We build outdoor animatronic figures for dinosaur parks. Several parks have asked for a life-size Tsintaosaurus, the duck-billed dinosaur with one forward-curving spike on its forehead.

1. Figure: about 8 m long, standing on its two hind legs with both hands free. It doesn't walk. Under 5 m high over the pad.
2. Volume: 12 a year.
3. Movements: nod at least ±9°; turn the head at least ±18°; open the jaw at least 20°; blink; swing the forelimbs at least ±9°; breathe about 10 times a minute, with at least 25 mm at the flank; sweep the tail's tip at least 0.9 m to each side.
4. Loss of power: every part keeps its pose.
5. Misuse: visitors can reach the hands and tail. An adult of 800 N may hang on either hand or on the tail's tip, or pull sideways with 200 N, without lasting damage.
6. Wind: it plays in 20 m/s and survives gusts of 30 m/s.
7. Site: a concrete pad of 3 × 2 m, M16 anchors, then 135 mm of soil that must hide everything below the feet.
8. Supply: our separate control cabinet gives 24 V DC, 50 A continuously and 100 A for 10 s. The show may average 600 W.
9. Mass: 500 kg.
10. Hide: soft, weatherproof, and without open gaps where neck, head and tail move.
11. Service: fuses and drives can be reached on site, and the hide made good afterwards.

Our shop and regular suppliers cover foam and rubber moulding, machining, casting, sheet and tube work, welding, 3D printing, sewing, fibreglass, electronics and painting.

## Design

**What the brief loads**

The hand's end lies 1.27 m ahead of the shoulder and 1.40 m below it. At the top of a 10° swing its lever is 1.50 m, so an adult brings 1,197 N m. On the tail's point, 3.0 m behind the tail's root, he brings 2,400 N m. I estimate a 20 m/s side wind at 5 kN m about the ground. The weight resists 576 kg × 9.81 × 0.75 m = 4.2 kN m, so the figure must be anchored.

**1. Carry a long body on two legs**

A welded steel skeleton carries everything, and the hide carries only itself. A single spine tube loses: an adult on a hand brings 800 N × 3.1 m = 2.5 kN m at the hips, which is 320 MPa in a 50 × 50 × 3 tube of S235, before any dead weight. Two side trusses with chords 554 mm apart turn that moment into 4.5 kN of push and pull, and give the drives flat faces to stand on. The hip diagonals are 40 × 30 × 2, with the wide face on the thin chords.

Each leg is a 114.3 × 4 tube. A 30 m/s gust brings about 11.3 kN m. Shared unevenly, I take 7 kN m for one leg: 7,000 / 36.9 cm³ = 190 MPa, against 235. The trade reckons wind at 1.5 times, 285 MPa, which is 50 too much for S235, so these tubes are S355.

**2. Hide the base in 135 mm of soil**

Rails 120 high and a 15 plate make exactly 135. The base is 2.4 m long and 1.66 m wide over its anchor tabs. It reaches forward, because neck and head put the weight there. If one anchor took all the gust's lift, with the wind at 1.5 times, it would see (17.0 − 4.2) / 1.54 = 8.3 kN. The tabs have two gussets each, for 10 kN.

**3. Move without end stops**

A motor straight on the neck's shaft would have to give an estimated 730 N m, reverse, and stop in time. Instead each motor turns a crank one way, and the crank's throw bounds the travel. Self-locking worm gears hold the pose, so there are no brakes. Only jaw and eyelids have sensors, to park them shut and open.

At mid-swing each joint gets motor torque × lever / crank. The needs are estimates to be measured:

- Neck: 170 × 400/70 = 971 N m, for 730. Two springs, drawn out by about 200 mm, take off some 240 N m.
- Head: 38 × 145/50 = 110 N m, for 40.
- Jaw: 7 × 115/22 = 37 N m, for 20.
- Tail: 125 × 250/65 = 481 N m, for 150. A pull of 200 N at the tip adds about 820, because the crossed links move the tip further than a rigid tail would go. That makes 970, or about 250 N m at the crank, which is all of the motor's peak. A 20 m/s wind asks 105 there on top of the show's 39, which is 15 % over the rating.
- Breathing: 19 N m at a 15 mm crank, for 15.
- Eyelids: 0.5 × 14/10 = 0.7 N m for the pair.

At its peak the neck's motor pulls its rod with 340 / 0.07 = 4.9 kN, 50 mm beside the motor's plate, which makes 245 N m. If the plate tears, neck and head drop on whoever stands at the hands. Alone, its upper end of 30 × 8 would see 245 / 0.32 = 766 MPa. So a 30 × 20 × 3 post of S355 is welded behind it, from cross member to cross member. Together they see 245 / 1.34 = 183 MPa, and the pull along the plate adds about 30.

Neck, tail root and arms turn in bought housed bearings of 35 and 45 mm bore, the head in 25. All have seals and grease nipples.

**4. Let an adult hang on a hand**

One shaft carries both forelimbs. Two separate drives would crowd a chest that also holds the neck's motor; the price is that both hands move together.

The bones are S355 tube, 60.3 × 2.5. With about 90 N m for the arm's own weight they see 1,287 / 6.3 cm³ = 204 MPa. I expect about 300 locally at the hub's tip, against 355. The 60 × 60 × 3 cross tube sees about 70 MPa of shear. At mid-swing the adult asks 1,016 × 40/230 = 177 N m of the motor, and the arms' weight about 25 more. That is 20 % over its 170 rating but far below its peak of 340. Without power the worm holds.

An end bolt, tightened to 35 N m, clamps each arm's boss between a shoulder and a washer with about 15 kN. With a bore of 42 mm both rings of contact would be only 0.5 mm wide and see 15,000 / 60 = 250 MPa; crushed rings would let an arm work loose under a visitor. The bore is therefore 40, which leaves rings 1.5 mm wide and 15,000 / 180 = 83 MPa.

**5. Bend the tail, not just swing it**

A rigid tail on a ±15.1° root would sweep 3.0 × sin 15.1° = 0.78 m, which is too little. Three segments do it. Crossed links make the second and third turn about 6° and 4° further, so the tip sweeps just over 1.0 m with one motor and no cable in the tail.

The spines stand on edge. With an adult on the foam's very point, the 40 × 30 × 2 tip spine sees 816 N m / 2.75 cm³ = 297 MPa; laid flat it would see 349, against 355. The 60 × 40 × 2 middle spine sees 1,536 / 6.14 = 250 MPa. Both are S355.

**6. Close the hide over moving joints**

Soft polyurethane foam, mostly 22 to 30 mm thick, is glued on wire hoops. Foam carried across a joint would fight the motor, so it stops there, and a 3 mm sleeve of coated stretch knit spans the bay. At the tail's root one flank lengthens by 348 × sin 15.1° = 91 mm. Over a bay of 240 that is 38 %; a bay half as long would ask 76 %.

**7. Cables through a body that moves**

One 19 mm cable enters at a sealed socket 100 mm above the soil and climbs inside the left leg to a junction box in the trunk. There each motor has its own fuse and plug. Leads for the head follow the neck and hang in slack bows at both pivots. The motors draw 41 A at their ratings and 84 A at their peaks.

**Making twelve a year**

- Frames: tube sawn to length, wire and bones bent, plates cut by laser; all welded in jigs and painted. Seats for bushes in the welded lugs are reamed after welding.
- Stub axles, bosses and spacers: turned.
- Cranks: cut by laser, reamed, and zinc-plated; all but the eyelids' are broached for a key.
- Hide: foam halves from two-part moulds that carry the wrinkles. Trunk, neck, tail and head part on the middle plane, and openings widen along the pull.
- Back ridge: cut by laser from foam sheet.
- Crest, claws, hoof nails and eyelids: printed.
- Springs and fuse board: made to our drawings.
- Bought: gearmotors, bearings, rod ends, eyes, connectors and junction box.

**Assembly and service**

1. Weld and paint base, legs, trunk, tail, neck, head and arms.
2. Hang tail, ribs, arm shaft, neck and head in the trunk; fit motors, cranks, rods and springs.
3. Fit the junction box and leads, and run the bare frame for a day, since the foam closes it in.
4. Glue on foam, sleeves, ridge and crest; fit the arms.
5. On site, anchor the base, bolt on the legs, glue on their inner foam and lower the body onto them. Each leg joint has eight M12 bolts in 15 mm holes, which leave 1.5 mm to shift.
6. Glue on the remaining leg foam, plug in, close the hatch and spread the soil.

The hatch in the left flank is slit out to reach the fuses. For a drive, a seam is slit and glued again.

**Check against the brief**

1. Size: met; 7.97 m long, just under 4.5 m high, and 4.7 m with the neck raised.
2. Volume: met; no process needs a longer run.
3. Movements: met by geometry, all but the breath. Neck and arms ±10.1°, head ±20.1°, jaw 22°, lids 91°, tail tip 1.0 m. The ribs move about 30 mm at their push rods, 10 times a minute; how much of it shows through the foam is to be tested.
4. Pose without power: met by the worm gears, which are all self-locking; without wind or visitors the neck asks most, 730 × 70/400 = 128 N m of a gear rated at 170.
5. Adult and side pull: missed. The members above stay below yield under static load; someone who jumps isn't covered. Visitors will jump, and the 2 × 800 N of a sudden load puts (2 × 1,197 + 90) / 6.3 = 394 MPa into an arm's bone and 2 × 297 = 594 into the tail's tip spine, against 355. For that load, sections and welds have to be worked out for the arms from hand plate to cross tube and on through lever, rod and crank to the motor's plate, the tail's spines and the posts at its hinges, and the arms' worm gear has to be chosen. The model below has none of this yet, and arms and tail must have it before release. A drop onto hand or tail brings more, and is to be tested.
6. Wind: to be tested. The anchor tabs and the S355 leg tubes hold by calculation. The M16 anchors' own hold in the pad isn't shown; it has to be worked out for 8.3 kN from the pad's concrete and thickness. On the tail the same gust, again at 1.5 times, asks 105 × (30/20)² × 1.5 = 354 N m at the crank, against a peak of 250, so the tail's worm gear is ordered to hold 360 N m at rest. Whether the tail keeps playing in 20 m/s, with its motor 15 % over the rating at mid-swing, is to be tested too; if it overheats, a larger one must go in. The 105 is an estimate and leaves the 360 only 2 % to spare, and the gust's load on the other worm gears isn't reckoned yet: both have to be settled before release.
7. Site: met; 2.4 × 1.66 m, foot plates level with the soil. Only the plate with the cable's socket and the earth bolt stands above it, beside the left foot.
8. Supply: current met, with 41 A of 50 and 84 A of 100; the 600 W average is to be tested, since all motors at their ratings draw 990 W.
9. Mass: missed. I estimate 576 kg, of which 139 is foam and hide. I kept the steel that holds an adult. Foam half as dense would still leave 506 kg, before what stronger arms and tail add, so I ask the buyer: may it weigh 576 kg and that addition?
10. Hide: no gaps at neck, head and tail; the sleeves' stretch and life are to be tested. That painted foam and glued seams are weatherproof isn't shown; the coating has to be chosen, then tried in rain and sun. Jaw and forelimbs still move against the skin beside them.
11. Service: met, but every visit means cutting and gluing.

Another weak spot: the tail's spring takes up the drive's play only at rest. A stronger one, for the moving tail, must be worked out before release.

design.py (build123d, millimetres) builds the pieces and their assembly, and ends with product, the parts list, where each made piece names the folder of its shop programs. Its other words: bodies: what moves as one, the first standing still; joins: how the copies of a body hold; joints: a tree, each at 0 in the pose drawn; loops: pins that close a linkage; springs: their two ends; cables: drawn only; order: each copy with the way it comes from, and how far; show: about six seconds of the product at work; stands: false if it is held, hung or bolted down; mounted: what a wall, door or bench holds; slings: cloth or cord fast to two bodies; yearly: how many are made in a year; spec: the ratings, loads, sizes and flows of such a product; drives: what moves each axis. Part 1 of 5:

FILE: design.py
"""Animatronic Tsintaosaurus, 8 m: a welded steel skeleton with seven crank drives under a soft foam skin."""

import math
from bisect import bisect
from collections import namedtuple
from contextlib import contextmanager
from functools import cache
from itertools import accumulate, pairwise

from build123d import *


BASED = (Align.CENTER, Align.CENTER, Align.MIN)
HUNG = (Align.CENTER, Align.CENTER, Align.MAX)

# ---------------------------------------------------------------- the outer form
# A row is one section: x, z of its lower (rear) point; x, z of its upper (front) point; half width; egg (under 0: widest
# below the middle); fullness (2 is an ellipse)
BODY = (
    (0, 1562, 0, 1618, 22, 0, 2, 0),
    (280, 1541, 280, 1674, 50, -0.05, 2, 0),
    (670, 1538, 670, 1768, 85, -0.1, 2, 0.05),
    (1060, 1547, 1060, 1890, 124, -0.1, 2, 0.1),
    (1450, 1594, 1450, 2040, 163, -0.1, 2, 0.15),
    (1850, 1658, 1850, 2176, 200, -0.1, 2, 0.2),
    (2240, 1735, 2240, 2334, 240, -0.1, 2, 0.25),
    (2620, 1779, 2620, 2502, 286, -0.1, 2, 0.3),
    (3000, 1720, 3000, 2735, 348, -0.05, 2.1, 0.35),
    (3400, 1594, 3400, 2936, 408, 0, 2.2, 0.4),
    (3800, 1545, 3800, 3048, 450, 0, 2.2, 0.4),
    (4200, 1616, 4200, 3120, 510, -0.05, 2.2, 0.4),  # row 11
    (4600, 1700, 4600, 3168, 566, -0.1, 2.2, 0.4),
    (5000, 1757, 5000, 3192, 540, -0.1, 2.2, 0.4),
    (5350, 1818, 5350, 3180, 462, -0.1, 2.2, 0.35),
    (5680, 1936, 5660, 3130, 415, -0.1, 2.2, 0.3),
    (5960, 2130, 5880, 3060, 362, -0.05, 2.1, 0.15),  # row 16: chest
    (6190, 2335, 6035, 3038, 296, 0, 2, 0.05),
    (6385, 2490, 6140, 3085, 258, 0, 2, 0),
    (6570, 2675, 6218, 3205, 234, 0, 2, 0),
    (6700, 2900, 6308, 3400, 216, 0, 2, 0),  # row 20: middle of the neck
    (6792, 3124, 6422, 3615, 205, 0, 2, 0),
    (6858, 3295, 6555, 3812, 203, 0, 2, 0),
    (6940, 3408, 6700, 3968, 210, 0, 2.1, 0),
    (7040, 3452, 6860, 4058, 220, -0.05, 2.2, 0),
    (7140, 3488, 7010, 4146, 226, -0.08, 2.3, 0),  # row 25: back of the skull
    (7250, 3492, 7200, 4156, 216, -0.08, 2.4, 0),
    (7370, 3488, 7370, 4142, 196, -0.12, 2.4, 0),
    (7490, 3484, 7490, 4056, 172, -0.2, 2.3, 0.1),
    (7610, 3490, 7610, 3968, 148, -0.25, 2.2, 0.15),
    (7720, 3512, 7720, 3868, 138, -0.35, 2.1, 0.15),  # row 30: root of the bill
    (7810, 3530, 7810, 3756, 146, -0.4, 2.1, 0.1),
    (7900, 3540, 7900, 3684, 136, -0.35, 2.1, 0),
    (7975, 3546, 7975, 3630, 120, -0.3, 2.1, 0),
)
JAW = (
    (7340, 3488, 7340, 3740, 172, 0.2, 2.3, 0),
    (7480, 3474, 7480, 3690, 164, 0.2, 2.3, 0),
    (7600, 3432, 7600, 3616, 138, 0.25, 2.3, 0),
    (7700, 3372, 7700, 3532, 114, 0.25, 2.3, 0),
    (7815, 3366, 7815, 3462, 96, 0.2, 2.2, 0),
)
CREST = (
    (7450, 4040, 7210, 4120, 66, 0, 2, 0),
    (7426, 4168, 7292, 4194, 46, 0, 2, 0),
    (7500, 4292, 7420, 4326, 31, 0, 2, 0),
    (7600, 4388, 7556, 4430, 22, 0, 2, 0),
    (7684, 4460, 7664, 4486, 13, 0, 2, 0),
)
TONGUE = ((7520, 3591, 7520, 3609, 50, 0, 3, 0), (7600, 3560, 7600, 3579, 58, 0, 3, 0), (7680, 3518, 7680, 3538, 52, 0, 3, 0), (7745, 3489, 7745, 3508, 42, 0, 3, 0))
SOLE = 135  # top of the foot plates
LEG_Y = 320  # middle plane of each hind leg
FOOT_X = {"right": 4050, "left": 3240}
# The last number of a limb's row is its half width on the inner side.
FOOT = ((-240, 480, 165, 480, 186, 0, 2.2, 0, 186), (-232, 330, 232, 330, 208, 0, 2.4, 0, 208), (-226, 225, 262, 225, 215, 0, 2.6, 0, 215), (-206, SOLE, 272, SOLE, 220, 0, 2.7, 0, 220))
HAUNCH = ((3430, 2830, 3770, 2830, 70, 0, 2, 0, 40), (3140, 2620, 3990, 2620, 212, 0, 2, 0, 100), (3045, 2330, 4135, 2330, 278, 0.1, 2.1, 0, 180))
TUCK = (2250, 850)  # above this height the haunch curves into the trunk, on this radius
HIND_LEG = {
    "right": (
        *HAUNCH,
        (3220, 2020, 4200, 2020, 296, 0.1, 2.2, 0, 220),
        (3450, 1780, 4222, 1780, 280, 0.1, 2.2, 0, 245),
        (3612, 1590, 4208, 1590, 240, 0, 2.2, 0, 235),
        (3606, 1400, 4172, 1400, 228, -0.05, 2.1, 0, 220),
        (3655, 1160, 4150, 1160, 205, 0, 2.1, 0, 200),
        (3742, 900, 4116, 900, 168, 0, 2.1, 0, 168),
        (3748, 680, 4158, 680, 176, 0, 2.1, 0, 176),
        *((FOOT_X["right"] + r[0], r[1], FOOT_X["right"] + r[2], *r[3:]) for r in FOOT),
    ),
    "left": (
        *HAUNCH,
        (3190, 2030, 4180, 2000, 296, 0.1, 2.2, 0, 220),
        (3370, 1800, 4170, 1720, 280, 0.1, 2.2, 0, 245),
        (3385, 1610, 4070, 1470, 240, 0, 2.2, 0, 235),
        (3245, 1424, 3880, 1240, 228, -0.05, 2.1, 0, 220),
        (3130, 1130, 3650, 1030, 205, 0, 2.1, 0, 200),
        (3020, 880, 3440, 840, 170, 0, 2.1, 0, 170),
        (2958, 680, 3366, 670, 176, 0, 2.1, 0, 176),
        *((FOOT_X["left"] + r[0], r[1], FOOT_X["left"] + r[2], *r[3:]) for r in FOOT),
    ),
}
# A toe lies on the sole: its rows run across it, and the half width is its height.
TOE = ((160, -150, 160, 150, 250, 0, 2.3, 0), (250, -126, 250, 126, 198, 0, 2.4, 0), (320, -100, 320, 100, 156, 0, 2.5, 0), (385, -84, 385, 84, 126, 0, 2.5, 0), (470, -74, 470, 74, 92, 0, 2.5, 0))
TOE_SPLAY, TOE_SHORT = 42, 45  # each outer toe is turned out so far, and is so much shorter
CLAW = ((-30, 0, 30, 0, 21, 0, 2.2, 0), (-28, 35, 22, 35, 19, 0, 2.2, 0), (-24, 70, 6, 70, 13, 0, 2, 0), (-22, 100, -8, 100, 7, 0, 2, 0))
ARM_Y = 350  # middle plane of each forelimb
SHOULDER_ROWS = (
    (5610, 2690, 5820, 2690, 25, 0, 2, 0, 20),
    (5450, 2500, 5925, 2490, 155, 0.1, 2, 0, 60),
    (5365, 2270, 5990, 2260, 226, 0.1, 2.1, 0, 100),
    (5490, 2070, 5945, 2095, 184, 0.05, 2.1, 0, 124),
    (5555, 1860, 5962, 1925, 156, 0, 2.1, 0, 140),
)
FORELIMB = {
    "right": (
        *SHOULDER_ROWS,
        (5615, 1625, 5975, 1750, 145, 0, 2.1, 0, 140),
        (5735, 1425, 6025, 1655, 142, 0, 2.1, 0, 138),
        (5955, 1320, 6140, 1575, 138, 0, 2.1, 0, 132),
        (6150, 1210, 6305, 1425, 118, 0, 2.1, 0, 114),
        (6345, 1080, 6450, 1285, 96, 0, 2.1, 0, 94),
        (6535, 1000, 6620, 1200, 96, 0, 2.2, 0, 94),
        (6740, 955, 6790, 1115, 98, 0, 2.3, 0, 96),
        (6870, 885, 6915, 1035, 88, 0, 2.3, 0, 86),
        (6945, 885, 6975, 975, 66, 0, 2.4, 0, 66),
    ),
    "left": (
        *SHOULDER_ROWS,
        (5650, 1635, 5995, 1725, 145, 0, 2.1, 0, 140),
        (5700, 1450, 6035, 1575, 142, 0, 2.1, 0, 138),
        (5920, 1280, 6135, 1435, 138, 0, 2.1, 0, 132),
        (6135, 1145, 6285, 1305, 118, 0, 2.1, 0, 114),
        (6310, 1015, 6440, 1180, 96, 0, 2.1, 0, 94),
        (6465, 895, 6595, 1055, 96, 0, 2.2, 0, 94),
        (6605, 790, 6705, 925, 98, 0, 2.3, 0, 96),
        (6700, 695, 6800, 810, 88, 0, 2.3, 0, 86),
        (6765, 660, 6825, 735, 66, 0, 2.4, 0, 66),
    ),
}
# A place on a form is a row number (1.5: half way between rows 1 and 2) and a height across it, from -1 to 1.
# Muscles and hollows: height, half width
BODY_MUSCLES = (
    (20, 150, (2.6, 0), (5.9, -0.2), (8.4, -0.3)),  # the tail's side
    (-18, 90, (5.1, -0.54), (7.5, -0.57), (9, -0.64)),  # the hollow under it
    (-18, 90, (11, -0.6), (12.2, -0.7), (14.2, -0.66)),  # the lower edge of the ribs
    (22, 170, (13.7, 0.6), (14.65, 0.35), (15.5, 0)),  # the shoulder blade
    (-17, 60, (16.9, -0.45), (18.3, -0.36), (20.2, -0.33)),  # the furrow between neck and throat
    (14, 100, (17.3, 0.05), (19.1, 0.15), (21.5, 0.3)),
    (-13, 48, (23.75, 0.8), (23.45, 0.14), (23.85, -0.6)),  # behind the skull
    (-15, 36, (25.3, 0.2), (26.4, -0.42), (29.2, -0.56)),  # under the cheek
    (14, 70, (26.1, 0.05), (27.4, -0.2), (29.4, -0.25)),  # the cheek
    (-16, 30, (27.4, 0.5), (28.9, 0.38), (30.3, -0.1)),  # the long nostril
    (24, 62, (25.6, 0.55), (26.25, 0.66), (27, 0.6)),  # the brow
)
LEG_MUSCLES = ((20, 170, (1.2, -0.2), (2.4, 0.15), (4, 0.35)), (-16, 70, (4.4, -0.9), (4.75, -0.35), (4.7, 0.3)), (14, 90, (3.3, 0.7), (4.3, 0.68), (5.6, 0.6)), (-10, 60, (5.7, -0.45), (7.2, -0.48), (8.6, -0.45)))
ARM_MUSCLES = ((-18, 50, (2.75, -0.95), (2.85, 0), (2.6, 0.95)), (20, 36, (9.1, -0.3), (9.8, -0.4), (10.5, -0.45)))  # under the shoulder; the outer finger
# Wrinkles: how many, how deep, the first and the last of a fan. The finest, between these, are left out
WRINKLES = {
    "tail tip": ((10, 4, ((1.1, 0.55), (1.13, 0), (1.22, -0.55)), ((2.55, 0.55), (2.62, 0), (2.76, -0.5))),),
    "tail middle": ((14, 5, ((3.22, 0.55), (3.3, 0.05), (3.48, -0.45)), ((4.6, 0.5), (4.72, 0.05), (4.93, -0.42))),),
    "tail root": (
        (13, 6, ((5.52, 0.5), (5.62, 0.05), (5.86, -0.4)), ((6.88, 0.48), (6.95, 0.05), (7.22, -0.38))),
        (8, 5, ((5.6, 0.68), (5.6, 0.78), (5.6, 0.88)), ((7.15, 0.7), (7.15, 0.79), (7.15, 0.88))),  # between the knobs of the back
    ),
    "trunk": (
        (12, 6, ((11.3, 0.42), (12.1, 0.14), (12.9, 0.4)), ((11.15, -0.38), (12.1, -0.68), (13, -0.58))),
        (7, 8, ((13.15, 0.4), (14.1, 0.56), (15.2, 0.56)), ((13.15, -0.48), (13.65, -0.24), (14.1, 0.05))),
        (1, 10, *[((13.15, -0.64), (13.8, -0.44), (14.25, -0.14))] * 2),  # the armpit's fold
        (1, 10, *[((11.1, -0.52), (11.45, -0.72), (12.05, -0.85))] * 2),  # the fold from thigh to belly
        (2, 7, ((8.3, 0.5), (8.85, 0.64), (9.6, 0.68)), ((8.2, 0.57), (8.8, 0.7), (9.5, 0.73))),  # over the hip
        (3, 10, ((15.5, 0.8), (15.7, 0.45), (15.9, 0.1)), ((16.25, 0.82), (16.4, 0.35), (16.4, -0.15))),  # the neck's root
        (4, 8, ((9.8, 0.7), (10.4, 0.69), (11.1, 0.68)), ((13.8, 0.66), (14.45, 0.66), (15.15, 0.67))),  # the lower edge of the back's band
        (26, 6, ((8.3, 0.76), (8.3, 0.83), (8.3, 0.9)), ((15.2, 0.74), (15.2, 0.82), (15.2, 0.9))),  # between the knobs of the back
    ),
    "neck": (
        (17, 6, ((18.5, 0.72), (18.05, 0.25), (17.85, -0.3)), ((22.75, 0.66), (22.35, 0.05), (21.85, -0.5))),
        (3, 5, ((17.8, -0.58), (19.2, -0.56), (21, -0.62)), ((17.8, -0.86), (19.2, -0.85), (21, -0.86))),  # along the throat
        (2, 7, ((23.1, 0.72), (22.95, 0.35), (22.9, -0.1)), ((23.35, 0.76), (23.2, 0.4), (23.15, 0))),  # the ear's folds
        (1, 10, *[((23.68, 0.6), (23.56, 0.42), (23.44, 0.24))] * 2),  # the ear
    ),
    "head": (
        (5, 4, ((25.7, 0.2), (26.4, 0.08), (27.3, 0.28)), ((25.5, -0.04), (26.7, -0.32), (28.5, 0.05))),
        (1, 4, *[((25.72, 0.42), (26.1, 0.21), (26.78, 0.36))] * 2),  # the ring round the eye
        (1, 5, *[((25.74, 0.58), (26.3, 0.74), (26.8, 0.58))] * 2),
        (1, 6, *[((25.5, -0.16), (26.2, -0.44), (27.4, -0.5))] * 2),  # the cheek's crease
        (1, 6, *[((28.76, 0.09), (29.3, -0.2), (29.45, -0.55))] * 2),  # the corner of the mouth
        (1, 7, *[((30.25, -0.5), (30.05, -0.3), (29.6, -0.02))] * 2),
    ),
    "leg": (
        (13, 7, ((1.2, -0.55), (1.2, 0.05), (1.6, 0.7)), ((4.3, -0.8), (4.6, -0.15), (4.8, 0.6))),
        (11, 6, ((5.3, -0.65), (5.05, 0.1), (5.35, 0.8)), ((7.9, -0.7), (7.75, 0.05), (7.9, 0.75))),
        (8, 5, ((8.2, -0.75), (8.3, 0), (8.2, 0.75)), ((10.9, -0.7), (10.6, 0), (10.7, 0.6))),
    ),
    "arm": (
        (6, 6, ((1.4, -0.6), (1.05, 0), (1.25, 0.65)), ((2.55, -0.8), (2.35, -0.05), (2.35, 0.8))),
        (8, 5, ((3.2, -0.7), (3.4, 0), (3.2, 0.7)), ((5.7, -0.7), (5.8, 0), (5.6, 0.7))),
        (9, 4, ((6.3, -0.7), (6.5, 0), (6.35, 0.7)), ((8.8, -0.7), (8.95, 0), (8.8, 0.7))),
        (3, 4, ((9.15, 0.05), (9.22, 0.4), (9.15, 0.75)), ((9.9, 0.05), (9.97, 0.4), (9.9, 0.75))),  # the wrist
        (3, 4, ((11.3, -0.6), (11.42, 0), (11.3, 0.65)), ((12.2, -0.6), (12.35, 0), (12.2, 0.65))),  # the knuckles
    ),
}

# ---------------------------------------------------------------- axes
NECK = Vector(6200, 0, 2700)  # pitch, about y
HEAD = Vector(6900, 0, 3735)  # yaw, about z
JAW_PIVOT = Vector(7300, 0, 3650)  # about y
EYE = Vector(7250, 156, 3982)  # middle of the left eye; its lid turns about x
SHOULDER = Vector(5690, 0, 2330)  # both forelimbs, about y
TAIL = (Vector(3000, 0, 2235), Vector(2000, 0, 1960), Vector(1100, 0, 1728))  # three yaw axes, about z
HIP = Vector(3850, LEG_Y, 2000)  # face of the left hip plate

# ---------------------------------------------------------------- the skin
SKIN, THIN_SKIN, NECK_SKIN, LAP_GAP = 28, 22, 30, 2
# The hide is unbroken. At each axis of tail, neck and head the foam leaves a bay, and a sleeve of coated stretch knit, glued on at both ends,
# spans it. It stretches and puckers by 45 % at most, against under 50 N m at the tail's root and 20 at the head. Its edges show
Bay = namedtuple("Bay", "axis tilt length near far")  # length: under 0 toward the tail; near, far: the skins at the axis and beyond the bay
BAYS = {
    "Tail tip": Bay(TAIL[2], 0, -80, "Tail middle", "Tail tip"),
    "Tail middle": Bay(TAIL[1], 0, -120, "Tail root", "Tail middle"),
    "Tail root": Bay(TAIL[0], 0, -240, "Trunk", "Tail root"),
    "Neck": Bay(NECK, 18, -200, "Neck", "Trunk"),
    "Head": Bay(HEAD, 0, 180, "Neck", "Head"),
}
HIDE, HIDE_LAP, HIDE_SUNK, FOLD, FOLD_PITCH, HIDE_POINTS = 3, 30, 1.5, 3, 48, 22  # sunk: the taut sleeve presses so far into the foam
JAW_SEAT = 195  # radius about the jaw's pivot
PALATE = ((7600, 3580), (7700, 3532), (7790, 3496))
LIPS = ((7300, 3680), (7490, 3611), (7600, 3568), (7700, 3516), (7830, 3462))  # the top of the lower jaw
HIP_WINDOW, SHAFT_WINDOW, DRAIN = 150, 42, 12  # half sizes of the openings that thigh and shoulder cover, and of the drains
HATCH, HATCH_CORNER = (4215, 2080, 4455, 2480), 50  # x and z of two corners of the fuses' hatch in the left flank, between two hoops and clear of the ribs
EYE_D, EYE_OPENING, EYE_RIM = 64, 34, 16  # the opening's radius, and how far outside the eye's middle it lies
CREST_FOOT, NAIL_FOOT = 1, 3  # the rows at which the hard spike and the nails begin
SCUTE, SCUTE_HIGH, RIDGE_WIDE = 46, 13, 20
RIDGES = {"trunk": (8.02, 16.3), "tail root": (5.4, 7.98), "tail middle": (3.12, 5.37), "tail tip": (1.2, 3.09), "neck": (18.1, 23.4)}
Moulding = namedtuple("Moulding", "outer hollows behind way")  # the cavity's shape, the core's shapes, what lies behind the parting, the pull along y

# ---------------------------------------------------------------- the skeleton's sizes
EX, EY, EZ = Vector(1, 0, 0), Vector(0, 1, 0), Vector(0, 0, 1)
SIDES = {"right": -1, "left": 1}
Section = namedtuple("Section", "w h wall")  # h 0: round; wall 0: solid
RAIL, CHORD, COLUMN, THICK_40 = Section(50, 120, 2), Section(50, 50, 2), Section(50, 50, 3), Section(40, 40, 3)
TUBE_40, TUBE_30, TUBE_20 = Section(40, 40, 2), Section(30, 30, 2), Section(20, 20, 2)
LEG_TUBE, BONE, RIB = Section(114.3, 0, 4), Section(60.3, 0, 2.5), Section(16, 0, 1.5)
CROSS_TUBE, CHEST_POST, MOTOR_POST = Section(60, 60, 3), Section(30, 40, 3), Section(30, 20, 3)
MIDDLE_TUBE, TIP_TUBE = Section(60, 40, 2), Section(40, 30, 2)  # the tail's spines stand on edge
ROD_TUBES = {8: Section(12, 0, 1.5), 12: Section(18, 0, 2.5)}  # by the thread of the push rod that each stiffens
WIRE, ROD, BAR = Section(6, 0, 0), Section(8, 0, 0), Section(14, 0, 0)
FIT, SLIP = 0.03, 0.4  # play of a shaft in its bore, and of a piece in the cut hole in which it is welded
TIGHT, FLOAT = 0.04, 2  # a bush is so much larger than its reamed seat; the upper of two flange units stands so far off its shoulder
BITE, SADDLE = 0.25, 50  # crossed wires sink so far into each other in welding; degrees by which a wire is bent round a tube
CLEARANCE = {3: 3.4, 4: 4.5, 5: 5.5, 6: 6.6, 8: 9, 10: 11, 12: 13, 14: 15}

# Bought parts
THREADS = {3: 0.5, 4: 0.7, 5: 0.8, 6: 1, 8: 1.25, 10: 1.5, 12: 1.75, 14: 2}
HEXAGONS = {5: (8, 3.5), 6: (10, 4), 8: (13, 5.3), 10: (16, 6.4), 12: (18, 7.5), 14: (21, 8.8)}  # across flats, height of a bolt's head
LOCK_NUTS, THIN_NUTS = {8: (6.8, 9.2), 12: (10.8, 14.4), 14: (12.8, 17)}, {8: 4, 10: 5, 12: 6}
WASHERS = {4: (4.3, 9, 0.8), 12: (13, 24, 2.5), 14: (15, 28, 2.5)}
Insert = namedtuple("Insert", "bore ball long short wide rim grub end grams")  # UC insert bearing; short: from its middle to the plain end
UC205, UC207 = Insert(25, 52, 34.1, 14.3, 17, 33.7, 6, 5, (105, 86)), Insert(35, 72, 42.9, 17.5, 20, 46.1, 8, 7, (264, 216))
UC209 = Insert(45, 85, 49.2, 19, 22, 56.8, 8, 8, (374, 306))
Unit = namedtuple("Unit", "insert centre length width pitch hole foot top bolt grams slot body", defaults=(0, 0))  # centre: of the insert, over the seating face
UNITS = {
    "UCP207": Unit(UC207, 47.6, 167, 48, 127, 17, 18, 93, 14, 1120, 21, 33),
    "UCP209": Unit(UC209, 54, 190, 54, 146, 17, 20, 106, 14, 1520, 21, 36),
    "UCFL205": Unit(UC205, 16, 130, 68, 99, 16, 14, 27, 14, 430),
    "UCFL207": Unit(UC207, 19, 161, 90, 130, 16, 15, 34, 14, 770),
}
RISE = {name: unit.centre - unit.insert.short + unit.insert.long for name, unit in UNITS.items()}  # a flange unit's height in all
RodEnd = namedtuple("RodEnd", "wide eye head ball reach tapped neck flats hexagon spacer")
ROD_ENDS = {8: RodEnd(12, 9, 22, 15.88, 36, 16, 12.5, 14, 5, 5), 12: RodEnd(16, 12, 30, 22.23, 50, 22, 17.5, 19, 6.5, 6)}
STAND_OFF = {size: end.spacer + end.wide / 2 for size, end in ROD_ENDS.items()}  # from a lever's face to the middle of its rod
Key = namedtuple("Key", "wide high long sunk hub")  # DIN 6885 B; depths of the keyways in shaft and hub
KEYS = {12: Key(4, 4, 16, 2.5, 1.8), 15: Key(5, 5, 16, 3, 2.3), 25: Key(8, 7, 25, 4, 3.3), 40: Key(12, 8, 80, 5, 3.3)}
Hub = namedtuple("Hub", "radius thick screw screw_long")
HUBS = {12: Hub(15, 15, 5, 8), 15: Hub(17, 15, 5, 8), 25: Hub(26, 25, 6, 10), 40: Hub(34, 80, 8, 8)}  # of a crank or an arm's boss, by its bore
Bush = namedtuple("Bush", "outer long flange thick")
BUSHES = {8: Bush(12, 8, 16, 2), 12: Bush(18, 12, 24, 3)}  # each bore is sized last, to H7, by the mandrel that presses the bush in
SHOULDER_SCREWS = {4: (6, 3, 7, 7, 3, 2), 8: (10, 6, 11, 13, 5.5, 4)}  # shoulder's length, thread, its length, head, its height, key
INSERT = (4, 6)  # M3: outside, length
PIN_WASHER = (12.1, 18, 1)  # DIN 988; it leaves the split pin's hole clear on the widest welded fork
SPLIT_PIN_GRIP = 5.3  # from the middle of a clevis pin to the eye, and to where the legs part
EYE_BOLT_HIGH, EYE_BOLT_RING, EYE_BOLT_WIRE, EYE_BOLT_THREAD = 45, 45, 10, 17  # DIN 580 M10
TENSION_BOLT, TRIM = 250, 25  # a long eye bolt takes a neck spring slack and draws it out by 200; so much thread is left to trim the balance
Motor = namedtuple("Motor", "watts ratio torque box high can long shaft shoulder screw pitch grams")  # 24 V, 1500 rpm, self-locking worm gears
MOTORS = {
    "Neck": Motor(200, 300, 170, 130, 100, 90, 170, 25, 15, 8, 90, 10000),
    "Tail": Motor(200, 200, 125, 130, 100, 90, 170, 25, 15, 8, 90, 10000),  # a 20 m/s wind asks 105 N m of it, 200 N at the tip 213; its peak is 250
    "Arm": Motor(200, 300, 170, 130, 100, 90, 170, 25, 15, 8, 90, 10000),  # the same unit as the neck's; it holds an adult who hangs on a hand
    "Head": Motor(60, 200, 38, 80, 65, 60, 115, 15, 4, 6, 56, 3200),
    "Jaw": Motor(40, 50, 7, 70, 55, 52, 95, 12, 11, 5, 50, 1700),
    "Breathing": Motor(40, 150, 19, 70, 55, 52, 95, 12, 11, 5, 50, 1900),
}
HOLDS = {"Tail": "holding 360 N m at rest, "}  # a 30 m/s gust, at 1.5 times, asks 354
MOTOR_RPM, GEARBOX_BACK, BACK_SHOULDER = 1500, 4, 4  # the breathing motor has a second shaft end
LID_MOTOR_HOLES, LID_MOTOR_OUT = [(x, y) for x in (-25, 8) for y in (-9, 9)], 14  # worm gear motor 46 x 32
Spring = namedtuple("Spring", "wire outer coils free")
SPRINGS = {"Neck spring": Spring(5.5, 45, 62, 420), "Tail spring": Spring(2.5, 25, 90, 290)}  # two carry the neck's weight; one takes up the play of the tail's drive

# Base and legs
BASE_X, BASE_WIDE, BRACED_X, ANCHOR_X = (3080, 5480), 1500, (4260, 5390), (3130, 4100, 5430)
ANCHOR_TAB, ANCHOR_HOLE, GUSSET = (90, 80, 8), 18, (75, 104, 4)  # for M16 anchors; two gussets a tab take 10 kN; a 30 m/s gust, at 1.5 times, lifts it with 8.3
FLANGE, TAPPED_PLATE, BEARERS, LEG_WAY = (210, 15), (290, 220, 15), 125, 90  # flange: diameter, thickness; bearers: half the distance of the two members under a plate
LEG_BOLT, LEG_HOLE, BOLT_CIRCLE = 12, 15, 170  # the flanges' holes leave each joint 1.5 to shift
LEG_BOLTS = [(BOLT_CIRCLE / 2 * math.cos(a), BOLT_CIRCLE / 2 * math.sin(a)) for a in (math.radians(22.5 + 45 * k) for k in range(8))]
LEG_FOOT, LEG_TOP = SOLE + FLANGE[1], HIP.Z - TAPPED_PLATE[2] - FLANGE[1]
LEG_LINES = {"right": ((FOOT_X["right"], LEG_FOOT), (HIP.X, LEG_TOP)), "left": ((FOOT_X["left"], LEG_FOOT), (3200, 740), (3830, 1700), (HIP.X, LEG_TOP))}
SOCKET_PLATE, SOCKET_Z, EARTH = (130, 160, 6), 235, (45, -30)  # it stands on the left rail, so that the socket is 100 above the soil
SOCKET_FLANGE, SOCKET_D, SOCKET_PITCH, SOCKET_REAR, BACKSHELL = 46, 39, 38, 12, 65  # shell size 25; rear and backshell: from the flange
SOCKET_SCREWS = [(x * SOCKET_PITCH / 2, y * SOCKET_PITCH / 2) for x in (-1, 1) for y in (-1, 1)]

# Trunk
PLATE, LIGHT_PLATE, THIN_PLATE, LEVER = 8, 6, 5, 10
TRUSS_Y, LOWER_Z, UPPER_Z = 170, HIP.Z + THICK_40.h + CHORD.h / 2, NECK.Z - UNITS["UCP207"].centre - PLATE - CHORD.h / 2
FLOOR, CEILING, INSIDE, OUTSIDE = LOWER_Z + CHORD.h / 2, UPPER_Z - CHORD.h / 2, TRUSS_Y - CHORD.w / 2, TRUSS_Y + CHORD.w / 2  # faces of the chords
CHEST_X = 5619.4  # the foremost frame
CHEST_FACE = SHOULDER.X - UNITS["UCP209"].centre - PLATE  # front of its two posts, which carry the arms' bearings
FRAMES = (3265, HIP.X - BEARERS, *(HIP.X + BEARERS + (CHEST_X - HIP.X - BEARERS) * k / 3 for k in range(4)))
CHORD_START, CHORD_END, RAKE_X, RAKE_Z, DIAGONAL_IN = 3170, 6240, 6100, 2130, 50
HIP_DIAGONAL, HIP_DIAGONAL_IN = Section(30, 40, 2), 40  # it carries the whole overhang: wide on the chords and close to the posts
WIND_BRACE_IN, CHEST_BRACE_END = 40, 5420  # the braces between the chords carry a side wind; the foremost end short of spring anchor and keel
KNEE_Y, KNEE_Z = 375, 2310  # foot and head of the braces on the hip beams
SPINE = ((FRAMES[0], UPPER_Z + TUBE_30.h / 2), (FRAMES[0], 2765), (3800, 2955), (4750, 3085), (CHEST_X, 3040), (CHEST_X, UPPER_Z + TUBE_30.h / 2))
KEEL = ((FRAMES[0], LOWER_Z - TUBE_30.h / 2), (FRAMES[0], 1755), (3800, 1650), (5020, 1865), (5480, LOWER_Z), (CHEST_X - TUBE_30.w / 2, LOWER_Z))
HOOPS = {  # row numbers
    "Trunk": (8.25, 8.8, 9.65, 10.9, 11.72, 13.5, 14, 14.6),
    "Tail root": (5.7, 6.2, 6.7),
    "Tail middle": (3.6, 4.5),
    "Tail tip": (1.9, 2.4),
    "Neck": (18.8, 19.6, 20.4, 21.1),
    "Skull": (27,),
    "leg": (5.5, 7.5, 9.3),
    "arm": (5.6, 7.2, 8.5),
}
BOW_IN = 65  # from a rim of the foam to the wire bows that keep it round

# Crank drives: lever, its direction at mid swing, crank, rod (negative: it leaves the lever clockwise), the lever's place in its swing as drawn
FOUR_BARS = {"Neck": (400, 160, 70, 360, 0), "Head": (145, 235, 50, -230, 0), "Jaw": (115, -11.5, 22, 200, 9.5), "Arm": (230, 96, 40, 330, 0), "Tail": (250, 265.5, 65, 430, 0)}
RANGES = {  # degrees; every crank turns all round, and its throw bounds the joint
    "neck": [-10.1, 10.1],
    "head": [-20.3, 20.1],
    "jaw": [-1.6, 20.6],
    **dict.fromkeys(("right lid", "left lid"), [-0.2, 91.4]),
    "arms": [-10.1, 10.1],
    **dict.fromkeys(("right ribs", "left ribs"), [-0.1, 2.2]),
    "tail root": [-15.1, 15.1],
    "tail middle": [-6.3, 5.8],
    "tail tip": [-4, 3.6],
}

# Tail
TAIL_FLOOR, TAIL_CEILING = LOWER_Z - CHORD.h / 2, CEILING - PLATE  # seats of its two bearings
TAIL_LEVER_Z = FLOOR + MOTORS["Tail"].shoulder + HUBS[25].thick  # top face
COLLAR_35 = TAIL_LEVER_Z - LEVER - TAIL_FLOOR - RISE["UCFL207"]
TAIL_SPRING_Y, TAIL_SPRING_X = 110, 3440
LUG_REACH, LUG_WIDE, LUG_PLAY, END_PLAY = 40, 36, 1.4, 1  # reach: from a pin to the face of its post
LINK_ARMS = ((60, -150), (40, -65))  # crossed links: y of the anchor and of the next section's lever
ROOT_CHORDS = (((2975, 2470), (2080, 2080)), ((2975, 2160), (2080, 1950)))
MIDDLE_SPINE, TIP_SPINE = ((1920, 1950), (1180, 1770)), ((1020, 1715), (150, 1599))
KNUCKLES = ((1790, TAIL_FLOOR - PLATE), (1645, 1790 - BUSHES[12].thick - PLATE))  # undersides of the moving lugs at the second and third axis

# Neck and head
NECK_BEARING_Y, NECK_SLOPE, NECK_DEPTH, DECK_Z, BRACKET_Z = 112, 61, 200, 3560, 3900
HORN, SPRING_ANCHOR, SPRING_Y, SPRING_BAR = Vector(-80, 0, 240), Vector(5472, 0, UPPER_Z), 80, 40  # the horn from the neck's axis
HEAD_POST_X, DECK_X, DECK_WIDE = 6790, 6525, 140
HEAD_LEVER_Z = DECK_Z + MOTORS["Head"].high + MOTORS["Head"].shoulder + HUBS[15].thick
COLLAR_25 = HEAD_LEVER_Z - LEVER - DECK_Z - RISE["UCFL205"]
SKULL = ((HEAD.X + TUBE_40.w / 2, 3760), (7560, 3760), (7860, 3625))
JAW_LINE, JAW_ROD_Y, JAW_HUB, SENSOR_AT = ((200, -105), (390, -200)), -32, 28, (42, 14)  # from the jaw's pivot
SENSOR_GAP, JAW_HUB_LONG = 1, TUBE_40.w - 2 * BUSHES[12].thick - END_PLAY
LOOPS = {"Cheek loop": ((7195, 3760), (7345, 3760)), "Bill loop": ((7630, 3728), (7845, 3632)), "Jaw loop": ((7535, 3527), (7680, 3455))}
EYE_PLATE_X, EYE_FLAT, EYE_HOLE, CREST_ROD = 7190, 31.5, 10, 85  # flat: from the eye's middle to the seat of its screw
LID_VANE = 25  # radius at which the home sensor sees the lids' crank
LID_CRANK, LID_LEVER, LID_LINK, LINK_THICK, LID_GAP, LID_THICK, LID_EDGES = 10, 14, 156.5, 2.5, 1, 2, (35, 135)

# Forelimbs
ARM_LEVER_Y = -OUTSIDE - MOTORS["Arm"].shoulder - HUBS[25].thick  # outer face
ARM_COLLAR, ARM_HUB_Y, ARM_HUB_LONG, ARM_HUB_THICK, ARM_LEAN = 30, 425, 190, 15, 10
BOSS_BORE, BOSS_PLAY, BOSS_HUB, BOSS_SCREW = 40, 0.08, 30, 65  # hub and screw: from the boss's inner end
BONE_BEND = 180  # radius of the bones' bends
END_WASHER, END_BOLT, END_TAP, END_GAP = (13.5, 44, 4), 12, 30, 0.3  # they draw the boss against its shoulder; the stub ends so far short of the washer
HAND, FINGER, FINGER_PITCH, HAND_DROOP = (190, 90, 8), (50, 18), 43, 10  # the plate in each hand: length, width, thickness; a prong: length in its claw, width
FINGER_PLAY = 0.8  # a claw is glued on top of its prong; this room below takes the rolled plate's tolerance and its paint
ARM_BEARING_Y = -ARM_LEVER_Y + ARM_COLLAR + UC209.short

# Breathing
BREATHING, BREATH_CRANK, BREATH_ANGLE = Vector(4700, 0, 2200), 15, 20  # the motor's face; the cranks stand so far past breathing out
RIB_HINGE, RIB_PIN_Y, RIB_ROW, RIB_END, RIB_COUNT = (90, 2980), 470, 12.8, 2100, 4

# Junction box
BOX_AT, BOX, BOX_WALL, BOX_PLATE, LID_HIGH = Vector(4270, 0, FLOOR + LIGHT_PLATE), (190, 280, 60), 4, (130, 2 * OUTSIDE), 12
BOARD, BOARD_Y, BOARD_Z, OUTLET_PITCH = (110, 200, 1.6), 22, 12, 36  # the board lies off the middle, to leave the main socket's cores 45 to fan out
BOARD_HOLES = [(x, y) for x in (-48, 48) for y in (-93, 93)] + [(-48, 18), (48, 18)]
BOARD_POSTS = [(x, y + BOARD_Y) for x, y in BOARD_HOLES]
OUTLETS = {  # each lead's wall of the box and its place along the board
    name: (way, OUTLET_PITCH * k)
    for way, names in ((1, ("Lid sensor", "Jaw", "Lid", "Head", "Tail")), (-1, ("Neck", "Breathing", "Arm", None, "Jaw sensor")))
    for k, name in enumerate(names, -2)
    if name
}
OUTLET_Z, INLET_Z, LEAD_THREAD, LEAD_PLUG, MAIN_PLUG = 24, 31, 20, 50, (75, 70)  # plugs: how far they stand out from the wall, and the elbow's reach
BOX_FOOT, BOX_SCREWS = 5, [(x, y * (BOX[1] / 2 + 9)) for x in (-45, 45) for y in (-1, 1)]
LID_SCREWS = [(x * (BOX[0] / 2 - 10), y * (BOX[1] / 2 - 10)) for x in (-1, 1) for y in (-1, 1)]


# ---------------------------------------------------------------- skin, crest, nails and claws
@cache
def course(rows):
    """How far along each row lies, and the slopes of a smooth curve through all of them."""
    run = [0, *accumulate((math.dist(a[:2], b[:2]) + math.dist(a[2:4], b[2:4])) / 2 for a, b in pairwise(rows))]
    spans = [b - a for a, b in pairwise(run)]
    rates = [[(v - u) / h for u, v in zip(a, b)] for a, b, h in zip(rows, rows[1:], spans)]
    slopes = [rates[0], *rates]
    for _ in range(20):
        for k in range(1, len(rows) - 1):
            g = spans[k] / (spans[k - 1] + spans[k])
            slopes[k] = [(g * (3 * p - a) + (1 - g) * (3 * q - b)) / 2 for p, q, a, b in zip(rates[k - 1], rates[k], slopes[k - 1], slopes[k + 1])]
    return run, slopes


def along(rows, number):
    """The distance along the form of a row number."""
    run, k = course(rows)[0], min(int(number), len(rows) - 2)
    return run[k] + (number - k) * (run[k + 1] - run[k])


def row_at(rows, s, wall=0):
    """The section at the distance s; with wall, that of the room inside."""
    run, slopes = course(rows)
    k = min(max(bisect(run, s) - 1, 0), len(rows) - 2)
    h = run[k + 1] - run[k]
    t = (s - run[k]) / h
    row = [(1 + 2 * t) * (1 - t) ** 2 * a + t * (1 - t) ** 2 * h * p + t * t * (3 - 2 * t) * b + t * t * (t - 1) * h * q for a, b, p, q in zip(rows[k], rows[k + 1], slopes[k], slopes[k + 1])]
    if wall:
        dx, dz = row[2] - row[0], row[3] - row[1]
        f = min((1.15 + row[7]) * wall / math.hypot(dx, dz), 0.42)
        row = [row[0] + f * dx, row[1] + f * dz, row[2] - f * dx, row[3] - f * dz, max(row[4] - wall, 0.2 * row[4]), *row[5:8], *(max(w - wall, 0.2 * w) for w in row[8:])]
    return row


def rim(row, h, inner=False):
    """x, half width and z of a section's outline at the height h."""
    width = row[8 if inner else 4] * max(1 - abs(h) ** row[6], 0) ** (1 / row[6]) * (1 + row[5] * h) * (1 - row[7] / (1 + math.exp((0.82 - h) / 0.07)))
    return row[0] + (row[2] - row[0]) * (h + 1) / 2, width, row[1] + (row[3] - row[1]) * (h + 1) / 2


def heights(row, count):
    """Heights that divide a half outline evenly."""
    return [-math.cos(a) * (abs(math.cos(a)) ** row[6] + abs(math.sin(a)) ** row[6]) ** (-1 / row[6]) for a in (math.pi * k / count for k in range(count + 1))]


def stroke(places, t):
    """The place at t, from 0 to 1, on the parabola through three places."""
    return [p * (1 - t) * (1 - 2 * t) + 4 * q * t * (1 - t) + r * t * (2 * t - 1) for p, q, r in zip(*places)]


@cache
def muscle_line(rows, places):
    return [rim(row_at(rows, along(rows, number)), h)[::2] for number, h in (stroke(places, k / 24) for k in range(25))]


def swell(rows, muscles, x, width, z):
    """The half width at x, z once the muscles are laid on; they fade out toward the middle plane."""
    rise = 0
    for height, half, *places in muscles:
        line = muscle_line(rows, tuple(places))
        share = math.dist(line[11], line[12]) / (half * math.sqrt(math.pi))
        rise += height * share * sum(math.exp(-((x - a) ** 2 + (z - b) ** 2) / half**2) for a, b in line)
    return width + rise * math.tanh(width / 90) ** 2


def tucked(row, tuck):
    return max((row[1] + row[3]) / 2 - tuck[0], 0) ** 2 / (2 * tuck[1]) if tuck else 0


def sections(rows, first, last, step, points, wall=0, thick=(0, 0), dome=(0, 0), inner=False, muscles=(), tuck=None):
    """Half outlines between two row numbers, as lists of (x, half width, z). dome: how deep each end is rounded off;
    wall: the room inside, whose wall grows by thick over the last 200 of each end."""
    s0, s1 = along(rows, first), along(rows, last)
    count = max(round((s1 - dome[1] - s0 - dome[0]) / step), 3)
    turns = [math.radians(a) for a in (76, 58, 40, 21)]
    stations = [(s0 + dome[0] * (1 - math.sin(a)), math.cos(a)) for a in turns if dome[0]]
    stations += [(s0 + dome[0] + (s1 - dome[1] - s0 - dome[0]) * k / count, 1) for k in range(count + 1)]
    stations += [(s1 - dome[1] * (1 - math.sin(a)), math.cos(a)) for a in turns[::-1] if dome[1]]
    for s, size in stations:
        row = row_at(rows, s, wall + sum(t * math.cos(math.pi / 2 * min(gap / 200, 1)) ** 2 for t, gap in zip(thick, (s - s0, s1 - s))))
        mx, mz = (row[0] + row[2]) / 2, (row[1] + row[3]) / 2
        outline = [(mx + (x - mx) * size, width * size, mz + (z - mz) * size) for x, width, z in (rim(row, h, inner) for h in heights(row, points))]
        yield [(x, swell(rows, muscles, x, width, z) - tucked(row, tuck), z) for x, width, z in outline]


def form(*how, y=0, way=-1, back=1, whole=False, facets=False, **more):
    """The solid through those sections on one side (way) of the plane y, from a little behind that plane; or the whole of it.
    facets: flat strips, as the foam lies on the hoops."""
    wires = []
    for outline in sections(*how, **more):
        points = [Vector(x, y + way * (width - back * (not whole)), z) for x, width, z in outline]
        if whole:
            points += [Vector(p.X, 2 * y - p.Y, p.Z) for p in points[-2:0:-1]]
            wires.append(Wire([Edge.make_spline(points, periodic=True, parameters=list(range(len(points) + 1)))]))
        elif facets:
            wires.append(Wire.make_polygon(points))
        else:
            wires.append(Wire([Edge.make_spline(points, parameters=list(range(len(points)))), Edge.make_line(points[-1], points[0])]))
    return Solid.make_loft(wires, facets)


def skin_point(rows, number, h, y=0, muscles=(), tuck=None):
    """Where a place lies on the right-hand skin."""
    row = row_at(rows, along(rows, number))
    x, width, z = rim(row, h)
    return Vector(x, y + 1 - swell(rows, muscles, x, width, z) + tucked(row, tuck), z)


def wrinkles(rows, fans, **how):
    cuts = []
    for count, depth, first, last in fans:
        for k in range(count):
            f = (k + 0.16 * math.sin(2.4 * k)) / max(count - 1, 1)
            places = [[a + f * (b - a) for a, b in zip(p, q)] for p, q in zip(first, last)]
            start, end = 0.16 * math.sin(1.9 * k) ** 2, 1 - 0.16 * math.sin(1.3 * k + 1) ** 2
            steps = 6 + 2 * int((skin_point(rows, *places[0]) - skin_point(rows, *places[2])).length / 330)
            wires = []
            for i in range(steps + 1):
                t = start + (end - start) * i / steps
                number, h = stroke(places, t)
                here = skin_point(rows, number, h, **how)
                normal = (skin_point(rows, number + 0.01, h, **how) - here).cross(skin_point(rows, number, h + 0.01, **how) - here).normalized()
                normal *= math.copysign(1, -normal.Y)
                across = normal.cross(skin_point(rows, *stroke(places, t + 0.01), **how) - here).normalized()
                out = (normal + Vector(0, -2, 0)) / (1 - 2 * normal.Y)
                root = here - out * depth * (1.45 * (1 - abs(2 * i / steps - 1) ** 3) - 0.45)
                wires.append(Wire.make_polygon([root, root + (out + across) * (depth + 6), root + (out - across) * (depth + 6)]))
            cuts.append(Solid.make_loft(wires))
    return cuts


def slab(low, high):
    return Solid.make_box(*(b - a for a, b in zip(low, high)), Plane(low))


def behind(y=0, way=-1, top=5000):
    return slab((-500, y - 900 * (way > 0), -200), (8500, y + 900 * (way < 0), top))


def turned(profile, origin, axis, seam=(0, 0, 1)):
    """A solid of revolution through the points (radius, distance along the axis)."""
    with BuildPart() as solid:
        with BuildSketch(Plane.XZ):
            Polygon(*profile, align=None)
        revolve(axis=Axis.Z)
    return Plane(origin, x_dir=seam, z_dir=axis) * solid.solid()


def bay_plane(name):
    """At the axis, with x toward the head."""
    return Plane(Pos(BAYS[name].axis) * Rot(0, -BAYS[name].tilt, 0))


def bay_rims(name):
    """x of the foam's two rims, the one at the axis first."""
    near = math.copysign(HIDE_LAP / 2, BAYS[name].length)
    return near, near + BAYS[name].length


@cache
def across(name, x, wall=0, count=HIDE_POINTS):
    """(half width, z) round the body where a plane of a bay cuts it, from belly to back; with wall, round the room inside."""
    plane, outline = bay_plane(name), []
    ahead, up, origin = ((v.X, v.Z) for v in (plane.x_dir, plane.z_dir, plane.origin))
    local = lambda point, way: (point[0] - origin[0]) * way[0] + (point[2] - origin[1]) * way[1]
    for h in heights(BODY[0], count):
        place = lambda step: rim(row_at(BODY, step / 1000, wall), h)
        point = place(bisect(range(int(1000 * course(BODY)[0][-1])), x, key=lambda step: local(place(step), ahead)))
        outline.append(Vector(0, point[1] if wall else max(swell(BODY, BODY_MUSCLES, *point) - 1, 0), local(point, up)))
    return outline


def sleeve_outline(name, x, thick):
    """The same round the sleeve's inside, or so far outside that; its folds fade out toward belly and back."""
    def normals(points):
        ring = [Vector(0, -points[1].Y, points[1].Z), *points, Vector(0, -points[-2].Y, points[-2].Z)]
        return [(b - a).cross(EX).normalized() for a, b in zip(ring, ring[2:])]

    def grown(outline, by):
        here = outline(x)
        return lambda at: [p + n * by(at, k) * math.hypot(1, (b - a).dot(n)) for k, (p, n, a, b) in enumerate(zip(outline(at), normals(here), outline(at - 0.5), outline(at + 0.5)))]

    low, high = sorted(bay_rims(name))
    fold = lambda at, k: FOLD * (low < at < high) * (math.sin(math.pi * (at - low) / (high - low) * round((high - low) / FOLD_PITCH)) * math.sin(math.pi * k / HIDE_POINTS)) ** 2
    inside = grown(lambda at: across(name, at), lambda at, k: -HIDE_SUNK - fold(at, k))
    return grown(inside, lambda at, k: thick)(x)


@cache
def sleeve_form(name, thick=0):
    """The solid that a sleeve is stretched over, in its bay's coordinates."""
    (low, high), wires = sorted(bay_rims(name)), []
    count = round((high - low + 2 * HIDE_LAP) / (FOLD_PITCH / 4))
    for k in range(-1, count + 2):
        x = low - HIDE_LAP + k * (high - low + 2 * HIDE_LAP) / count
        points = [Vector(x, p.Y, p.Z) for p in sleeve_outline(name, x, thick)]
        points += [Vector(x, -p.Y, p.Z) for p in points[-2:0:-1]]
        points = points[HIDE_POINTS // 2 :] + points[: HIDE_POINTS // 2]  # the seam of the face lies on the side that is cut away
        wires.append(Wire([Edge.make_spline(points, periodic=True, parameters=list(range(len(points) + 1)))]))
    return Solid.make_loft(wires)


@cache
def hide_over(name):
    """The right half of the hide over a bay."""
    low, high = sorted(bay_rims(name))
    with BuildPart() as hide:
        add(sleeve_form(name, HIDE))
        add(slab((low - HIDE_LAP, -900, -900), (high + HIDE_LAP, 0, 900)), mode=Mode.INTERSECT)
        add(sleeve_form(name), mode=Mode.SUBTRACT)
    return hide.solid()

def carved(name, first, last, step, points, **more):
    """A section between its bays, with its wrinkles."""
    outer = form(BODY, first, last, step, points, muscles=BODY_MUSCLES, **more)
    for bay, (_, _, length, *skins) in BAYS.items():
        for skin, x, way in zip(skins, bay_rims(bay), (length, -length)):
            if skin.lower() == name:
                outer -= bay_plane(bay) * slab((x - 900 * (way < 0), -900, -1200), (x + 900 * (way > 0), 900, 1200))
    return outer.cut(*wrinkles(BODY, WRINKLES[name], muscles=BODY_MUSCLES))


def room(rows, first, last, wall, step=170, points=14, **more):
    return form(rows, first, last, step, points, wall=wall, back=3, facets=True, **more)


def drain(rows, number, y=0):
    """A hole in the seam at the lowest place of a hollow."""
    x, z = row_at(rows, along(rows, number))[:2]
    return turned([(0, -15), (DRAIN / 2, -15), (DRAIN / 2, 50), (0, 50)], (x, y, z), (0, 0, 1), (0, 1, 0))


def mouth(more=0):
    """What the lower jaw takes out of the head; it opens toward the outside, for draft."""
    def outline(y, grown):
        on_seat = lambda angle: JAW_PIVOT + Vector(math.cos(math.radians(angle)), 0, math.sin(math.radians(angle))) * (JAW_SEAT - grown) + Vector(0, y, 0)
        corners = [on_seat(-9) + Vector(0, 0, grown), *(Vector(x, y, z + grown) for x, z in PALATE), Vector(PALATE[-1][0], y, 3300), Vector(JAW_PIVOT.X, y, 3300), on_seat(-90)]
        return Wire([*(Edge.make_line(a, b) for a, b in pairwise(corners)), Edge.make_three_point_arc(corners[-1], on_seat(-50), corners[0])])
    return Solid.make_loft([outline(20, more), outline(-240, more + 6)], True)


@cache
def body_moulding(name):
    """The right half of a section of tail, trunk, neck or head."""
    if name == "tail tip":
        root, tip = map(xz, TIP_SPINE)
        channel = Plane(tip, x_dir=root - tip, z_dir=EY) * slab((-5, -TIP_TUBE.w / 2 - 1, -TIP_TUBE.h / 2 - 1), (300, TIP_TUBE.w / 2 + 1, 5))
        outer, hollows = carved(name, 0, 2.95, 90, 14, dome=(30, 0)), [room(BODY, 0.9, 3, THIN_SKIN, points=10), channel, drain(BODY, 2)]
    elif name == "tail middle":
        outer, hollows = carved(name, 3, 5.1, 110, 18), [room(BODY, 2.9, 5.2, THIN_SKIN, points=12)]
    elif name == "tail root":
        outer, hollows = carved(name, 5.3, 7.4, 110, 22), [room(BODY, 5.2, 7.5, SKIN)]
    elif name == "trunk":
        outer = carved(name, 7.9, 16.9, 130, 26)
        hip = Solid.make_loft([Plane.XZ.offset(y) * Wire.make_polygon([(HIP.X + a * half, z) for a, z in ((-1, 1400), (1, 1400), (1, HIP.Z + half - 90), (-1, HIP.Z + half - 90))]) for y, half in ((LEG_Y - 140, HIP_WINDOW), (600, HIP_WINDOW + 12))], True)
        outer = outer.cut(hip, turned([(0, 0), (SHAFT_WINDOW, 0), (SHAFT_WINDOW + 6, 200), (0, 200)], SHOULDER - Vector(0, 300, 0), (0, -1, 0)))
        belly_drain = turned([(0, 0), (DRAIN, 0), (DRAIN, 160), (0, 160)], (HIP.X - 100, 0, 1500), (0, 0, 1), (0, 1, 0)) & form(BODY, 9, 11, 300, 8, wall=-20, back=8, facets=True)
        hollows = [room(BODY, 7.8, 17.1, SKIN, points=18), belly_drain]
    elif name == "neck":
        outer, hollows = carved(name, 17, 24.5, 70, 22), [room(BODY, 16.8, 24.9, NECK_SKIN, 110)]
    else:
        eye = Vector(EYE.X, -EYE.Y - EYE_RIM, EYE.Z)
        outer = carved(name, 24.3, 33, 36, 28, dome=(0, 70)).fuse(form(CREST, 0, CREST_FOOT, 40, 10, back=1.5))
        outer = outer.cut(mouth(), turned([(0, -6), (EYE_OPENING - 7, -6), (EYE_OPENING + 60, 55), (0, 55)], eye, (0, -1, 0)))
        socket = turned([(0, 1), (EYE_OPENING - 2, 1), (EYE_OPENING + 30, -6), (EYE_OPENING + 36, -80), (0, -80)], eye, (0, -1, 0), (1, 0, 0))
        slot = slab((JAW_PIVOT.X + 100, -9, 3505), (JAW_PIVOT.X + JAW_SEAT + 4, 5, 3625))
        rod = turned([(0, -110), (5, -110), (5, 4), (0, 4)], crest_plane().origin, crest_plane().z_dir, (0, 1, 0))
        hollows = [room(BODY, 23.9, 32.2, SKIN, 75) - mouth(THIN_SKIN - 6), socket, slot, rod]
    return Moulding(outer, hollows, behind(), -1)


def hatch_opening():
    """As if on the right; it widens toward the outside, so that the hatch seats."""
    x0, z0, x1, z1 = HATCH
    with BuildPart() as opening:
        with BuildSketch(Plane.XZ.offset(640)), Locations(((x0 + x1) / 2, (z0 + z1) / 2)):
            RectangleRounded(x1 - x0 + 40, z1 - z0 + 40, HATCH_CORNER + 20)
        extrude(amount=-280)
        draft(opening.faces().filter_by(Plane.XZ, reverse=True), Plane((0, -640, 0), z_dir=(0, 1, 0)), 4)
    return opening.solid()


def open_trunk_moulding():
    trunk = body_moulding("trunk")
    return trunk._replace(outer=trunk.outer - hatch_opening())


def hatch_moulding():
    trunk, (x0, z0, x1, z1) = body_moulding("trunk"), HATCH
    around = slab((x0 - 90, -700, z0 - 90), (x1 + 90, -300, z1 + 90))
    return Moulding(trunk.outer & hatch_opening(), [trunk.hollows[0] & around, around - hatch_opening()], behind(-370), -1)


def crest_plane():
    """The foot of the spike, with z along it."""
    x0, z0, x1, z1 = CREST[CREST_FOOT][:4]
    return Plane(((x0 + x1) / 2, 0, (z0 + z1) / 2), x_dir=(x0 - x1, 0, z0 - z1), z_dir=(z1 - z0, 0, x0 - x1))


@cache
def tongue_form():
    return form(TONGUE, 0, 3, 50, 8, dome=(30, 45), whole=True)


@cache
def jaw_moulding():
    outer = form(JAW, 0, 4, 45, 16, dome=(0, 65)) - turned([(0, -20), (JAW_SEAT + LAP_GAP + 3, -20), (JAW_SEAT + LAP_GAP, 240), (0, 240)], JAW_PIVOT, (0, -1, 0))
    lips = lambda down: Solid.make_loft([Wire.make_polygon([(x, y, z - down - drop) for x, z in LIPS] + [(LIPS[-1][0], y, 3800), (LIPS[0][0], y, 3800)]) for y, drop in ((20, 0), (-240, 6))], True)
    return Moulding(outer - lips(0), [room(JAW, 0.1, 3.3, THIN_SKIN, 90, 10) - lips(SKIN + 4), tongue_form()], behind(), -1)


@cache
def flank(first, last, more=0):
    """The trunk's right half, on which a limb lies."""
    return form(BODY, first, last, 130, 26, muscles=BODY_MUSCLES, back=1 - more)


@cache
def leg_moulding(side, inner):
    """The outer or inner half of a hind leg, as if it stood on the right."""
    rows, last = HIND_LEG[side], len(HIND_LEG[side]) - 1
    floor = slab((2500, -900, -200), (5000, 0, SOLE + 0.5))
    if inner:
        outer = form(rows, 2.2, last, 110, 14, y=-LEG_Y, way=1, inner=True).cut(flank(7.6, 11.8), floor)
        return Moulding(outer, [room(rows, 2.1, last + 0.1, THIN_SKIN + 2, points=10, y=-LEG_Y, way=1, inner=True)], behind(-LEG_Y, 1), 1)
    how = dict(y=-LEG_Y, muscles=LEG_MUSCLES, tuck=TUCK)
    outer = form(rows, 0, last, 90, 20, **how).cut(floor).cut(*wrinkles(rows, WRINKLES["leg"], **how))
    return Moulding(outer, [room(rows, 0.9, last + 0.1, SKIN, points=12, y=-LEG_Y, tuck=TUCK, thick=(50, 0)), flank(7.6, 11.8), behind(-90)], behind(-LEG_Y, top=TUCK[0]), -1)


@cache
def arm_moulding(side, inner):
    """The outer or inner half of a forelimb, as if it hung on the right. The outer half's soft rim wipes the flank and closes the gap."""
    rows, last, across = FORELIMB[side], len(FORELIMB[side]) - 1, FINGER_PITCH + FINGER[1] / 2 + 1
    slot = hand_plane(side) * slab((-HAND[0], -across, -HAND[2] / 2 - 0.1), (10, across, HAND[2] / 2 + 0.1))
    if inner:
        outer = form(rows, 0.8, last, 70, 12, y=-ARM_Y, way=1, inner=True)
        for swing in RANGES["arms"]:  # clear of the flank at both ends of its swing
            outer -= flank(13.4, 16.8, 6).rotate(Axis(SHOULDER, (0, 1, 0)), swing)
        return Moulding(outer, [room(rows, 1.2, last - 1.4, THIN_SKIN, 130, 10, y=-ARM_Y, way=1, inner=True), drain(rows, last - 1.7, -ARM_Y), slot], behind(-ARM_Y, 1), 1)
    how = dict(y=-ARM_Y, muscles=ARM_MUSCLES)
    outer = form(rows, 0, last, 55, 16, **how).cut(*wrinkles(rows, WRINKLES["arm"], **how))
    return Moulding(outer, [room(rows, 0.9, last - 1.4, THIN_SKIN + 2, 130, 10, y=-ARM_Y, thick=(25, 0)), flank(13.6, 16.6, 8), slot], behind(-ARM_Y), -1)


def toe_places():
    """The three toes about the middle of the sole."""
    return [Rot(0, 0, turn) * Pos(-TOE_SHORT * bool(turn), 0, 0) for turn in (-TOE_SPLAY, 0, TOE_SPLAY)]


@cache
def toes_moulding():
    """Three toes in one, against the front of the foot. They are pulled along z."""
    toes = [place * Rot(-90, 0, 0) * form(TOE, 0, NAIL_FOOT, 50, 12) for place in toe_places()]
    foot = Pos(-FOOT_X["right"], 0, -SOLE) * form(HIND_LEG["right"], 9.5, 13.3, 60, 16, whole=True)
    return Moulding(toes[1].fuse(toes[0], toes[2]), [foot], slab((-900, -900, -200), (900, 900, 0)), 1)


def shell(moulding):
    with BuildPart() as piece:
        add(moulding.outer)
        add(moulding.behind, mode=Mode.SUBTRACT)
        for hollow in moulding.hollows:
            add(hollow, mode=Mode.SUBTRACT)
    return max(piece.solids(), key=lambda solid: solid.volume)


def mirrored(piece):
    with BuildPart() as other:
        add(piece)
        mirror(about=Plane.XZ, mode=Mode.REPLACE)
    return other.part


@cache
def make_tail_tip_skin_right():
    return shell(body_moulding("tail tip"))


def make_tail_tip_skin_left():
    return mirrored(make_tail_tip_skin_right())


@cache
def make_tail_middle_skin_right():
    return shell(body_moulding("tail middle"))


def make_tail_middle_skin_left():
    return mirrored(make_tail_middle_skin_right())


@cache
def make_tail_root_skin_right():
    return shell(body_moulding("tail root"))


def make_tail_root_skin_left():
    return mirrored(make_tail_root_skin_right())


@cache
def make_trunk_skin_right():
    return shell(body_moulding("trunk"))


def make_trunk_skin_left():
    return mirrored(make_trunk_skin_right() - hatch_opening())


@cache
def make_neck_skin_right():
    return shell(body_moulding("neck"))


def make_neck_skin_left():
    return mirrored(make_neck_skin_right())


@cache
def make_head_skin_right():
    return shell(body_moulding("head"))


def make_head_skin_left():
    return mirrored(make_head_skin_right())


def make_tail_tip_sleeve_right():
    return hide_over("Tail tip")


def make_tail_tip_sleeve_left():
    return mirrored(hide_over("Tail tip"))


def make_tail_middle_sleeve_right():
    return hide_over("Tail middle")


def make_tail_middle_sleeve_left():
    return mirrored(hide_over("Tail middle"))


def make_tail_root_sleeve_right():
    return hide_over("Tail root")


def make_tail_root_sleeve_left():
    return mirrored(hide_over("Tail root"))


def make_neck_sleeve_right():
    return hide_over("Neck")


def make_neck_sleeve_left():
    return mirrored(hide_over("Neck"))


def make_head_sleeve_right():
    return hide_over("Head")


def make_head_sleeve_left():
    return mirrored(hide_over("Head"))


@cache
def make_jaw_skin_right():
    return shell(jaw_moulding())


def make_jaw_skin_left():
    return mirrored(make_jaw_skin_right())


def make_right_leg_skin_outer():
    return shell(leg_moulding("right", inner=False))


def make_right_leg_skin_inner():
    return shell(leg_moulding("right", inner=True))


def make_left_leg_skin_outer():
    return mirrored(shell(leg_moulding("left", inner=False)))


def make_left_leg_skin_inner():
    return mirrored(shell(leg_moulding("left", inner=True)))


def make_right_arm_skin_outer():
    return shell(arm_moulding("right", inner=False))


def make_right_arm_skin_inner():
    return shell(arm_moulding("right", inner=True))


def make_left_arm_skin_outer():
    return mirrored(shell(arm_moulding("left", inner=False)))


def make_left_arm_skin_inner():
    return mirrored(shell(arm_moulding("left", inner=True)))


def make_trunk_skin_hatch():
    return mirrored(make_trunk_skin_right() & hatch_opening())


@cache
def make_toes():
    return shell(toes_moulding())


@cache
def make_tongue():
    with BuildPart() as tongue:
        add(tongue_form())
    return tongue.part


@cache
def make_crest():
    with BuildPart() as crest:
        add(Rot(0, 0, 45) * crest_plane().to_local_coords(form(CREST, CREST_FOOT, 4, 22, 8, dome=(0, 26), whole=True)))
        Cylinder(4.1, 90, align=BASED, mode=Mode.SUBTRACT)  # for the rod
    return crest.part


@cache
def make_hoof_nail():
    with BuildPart() as nail:
        add(Rot(0, -90, 0) * Pos(-TOE[NAIL_FOOT][0], 0, 0) * Rot(-90, 0, 0) * form(TOE, NAIL_FOOT, 4, 10, 12, dome=(0, 66)))
        split(bisect_by=Plane.YZ, keep=Keep.BOTTOM)
    return nail.part
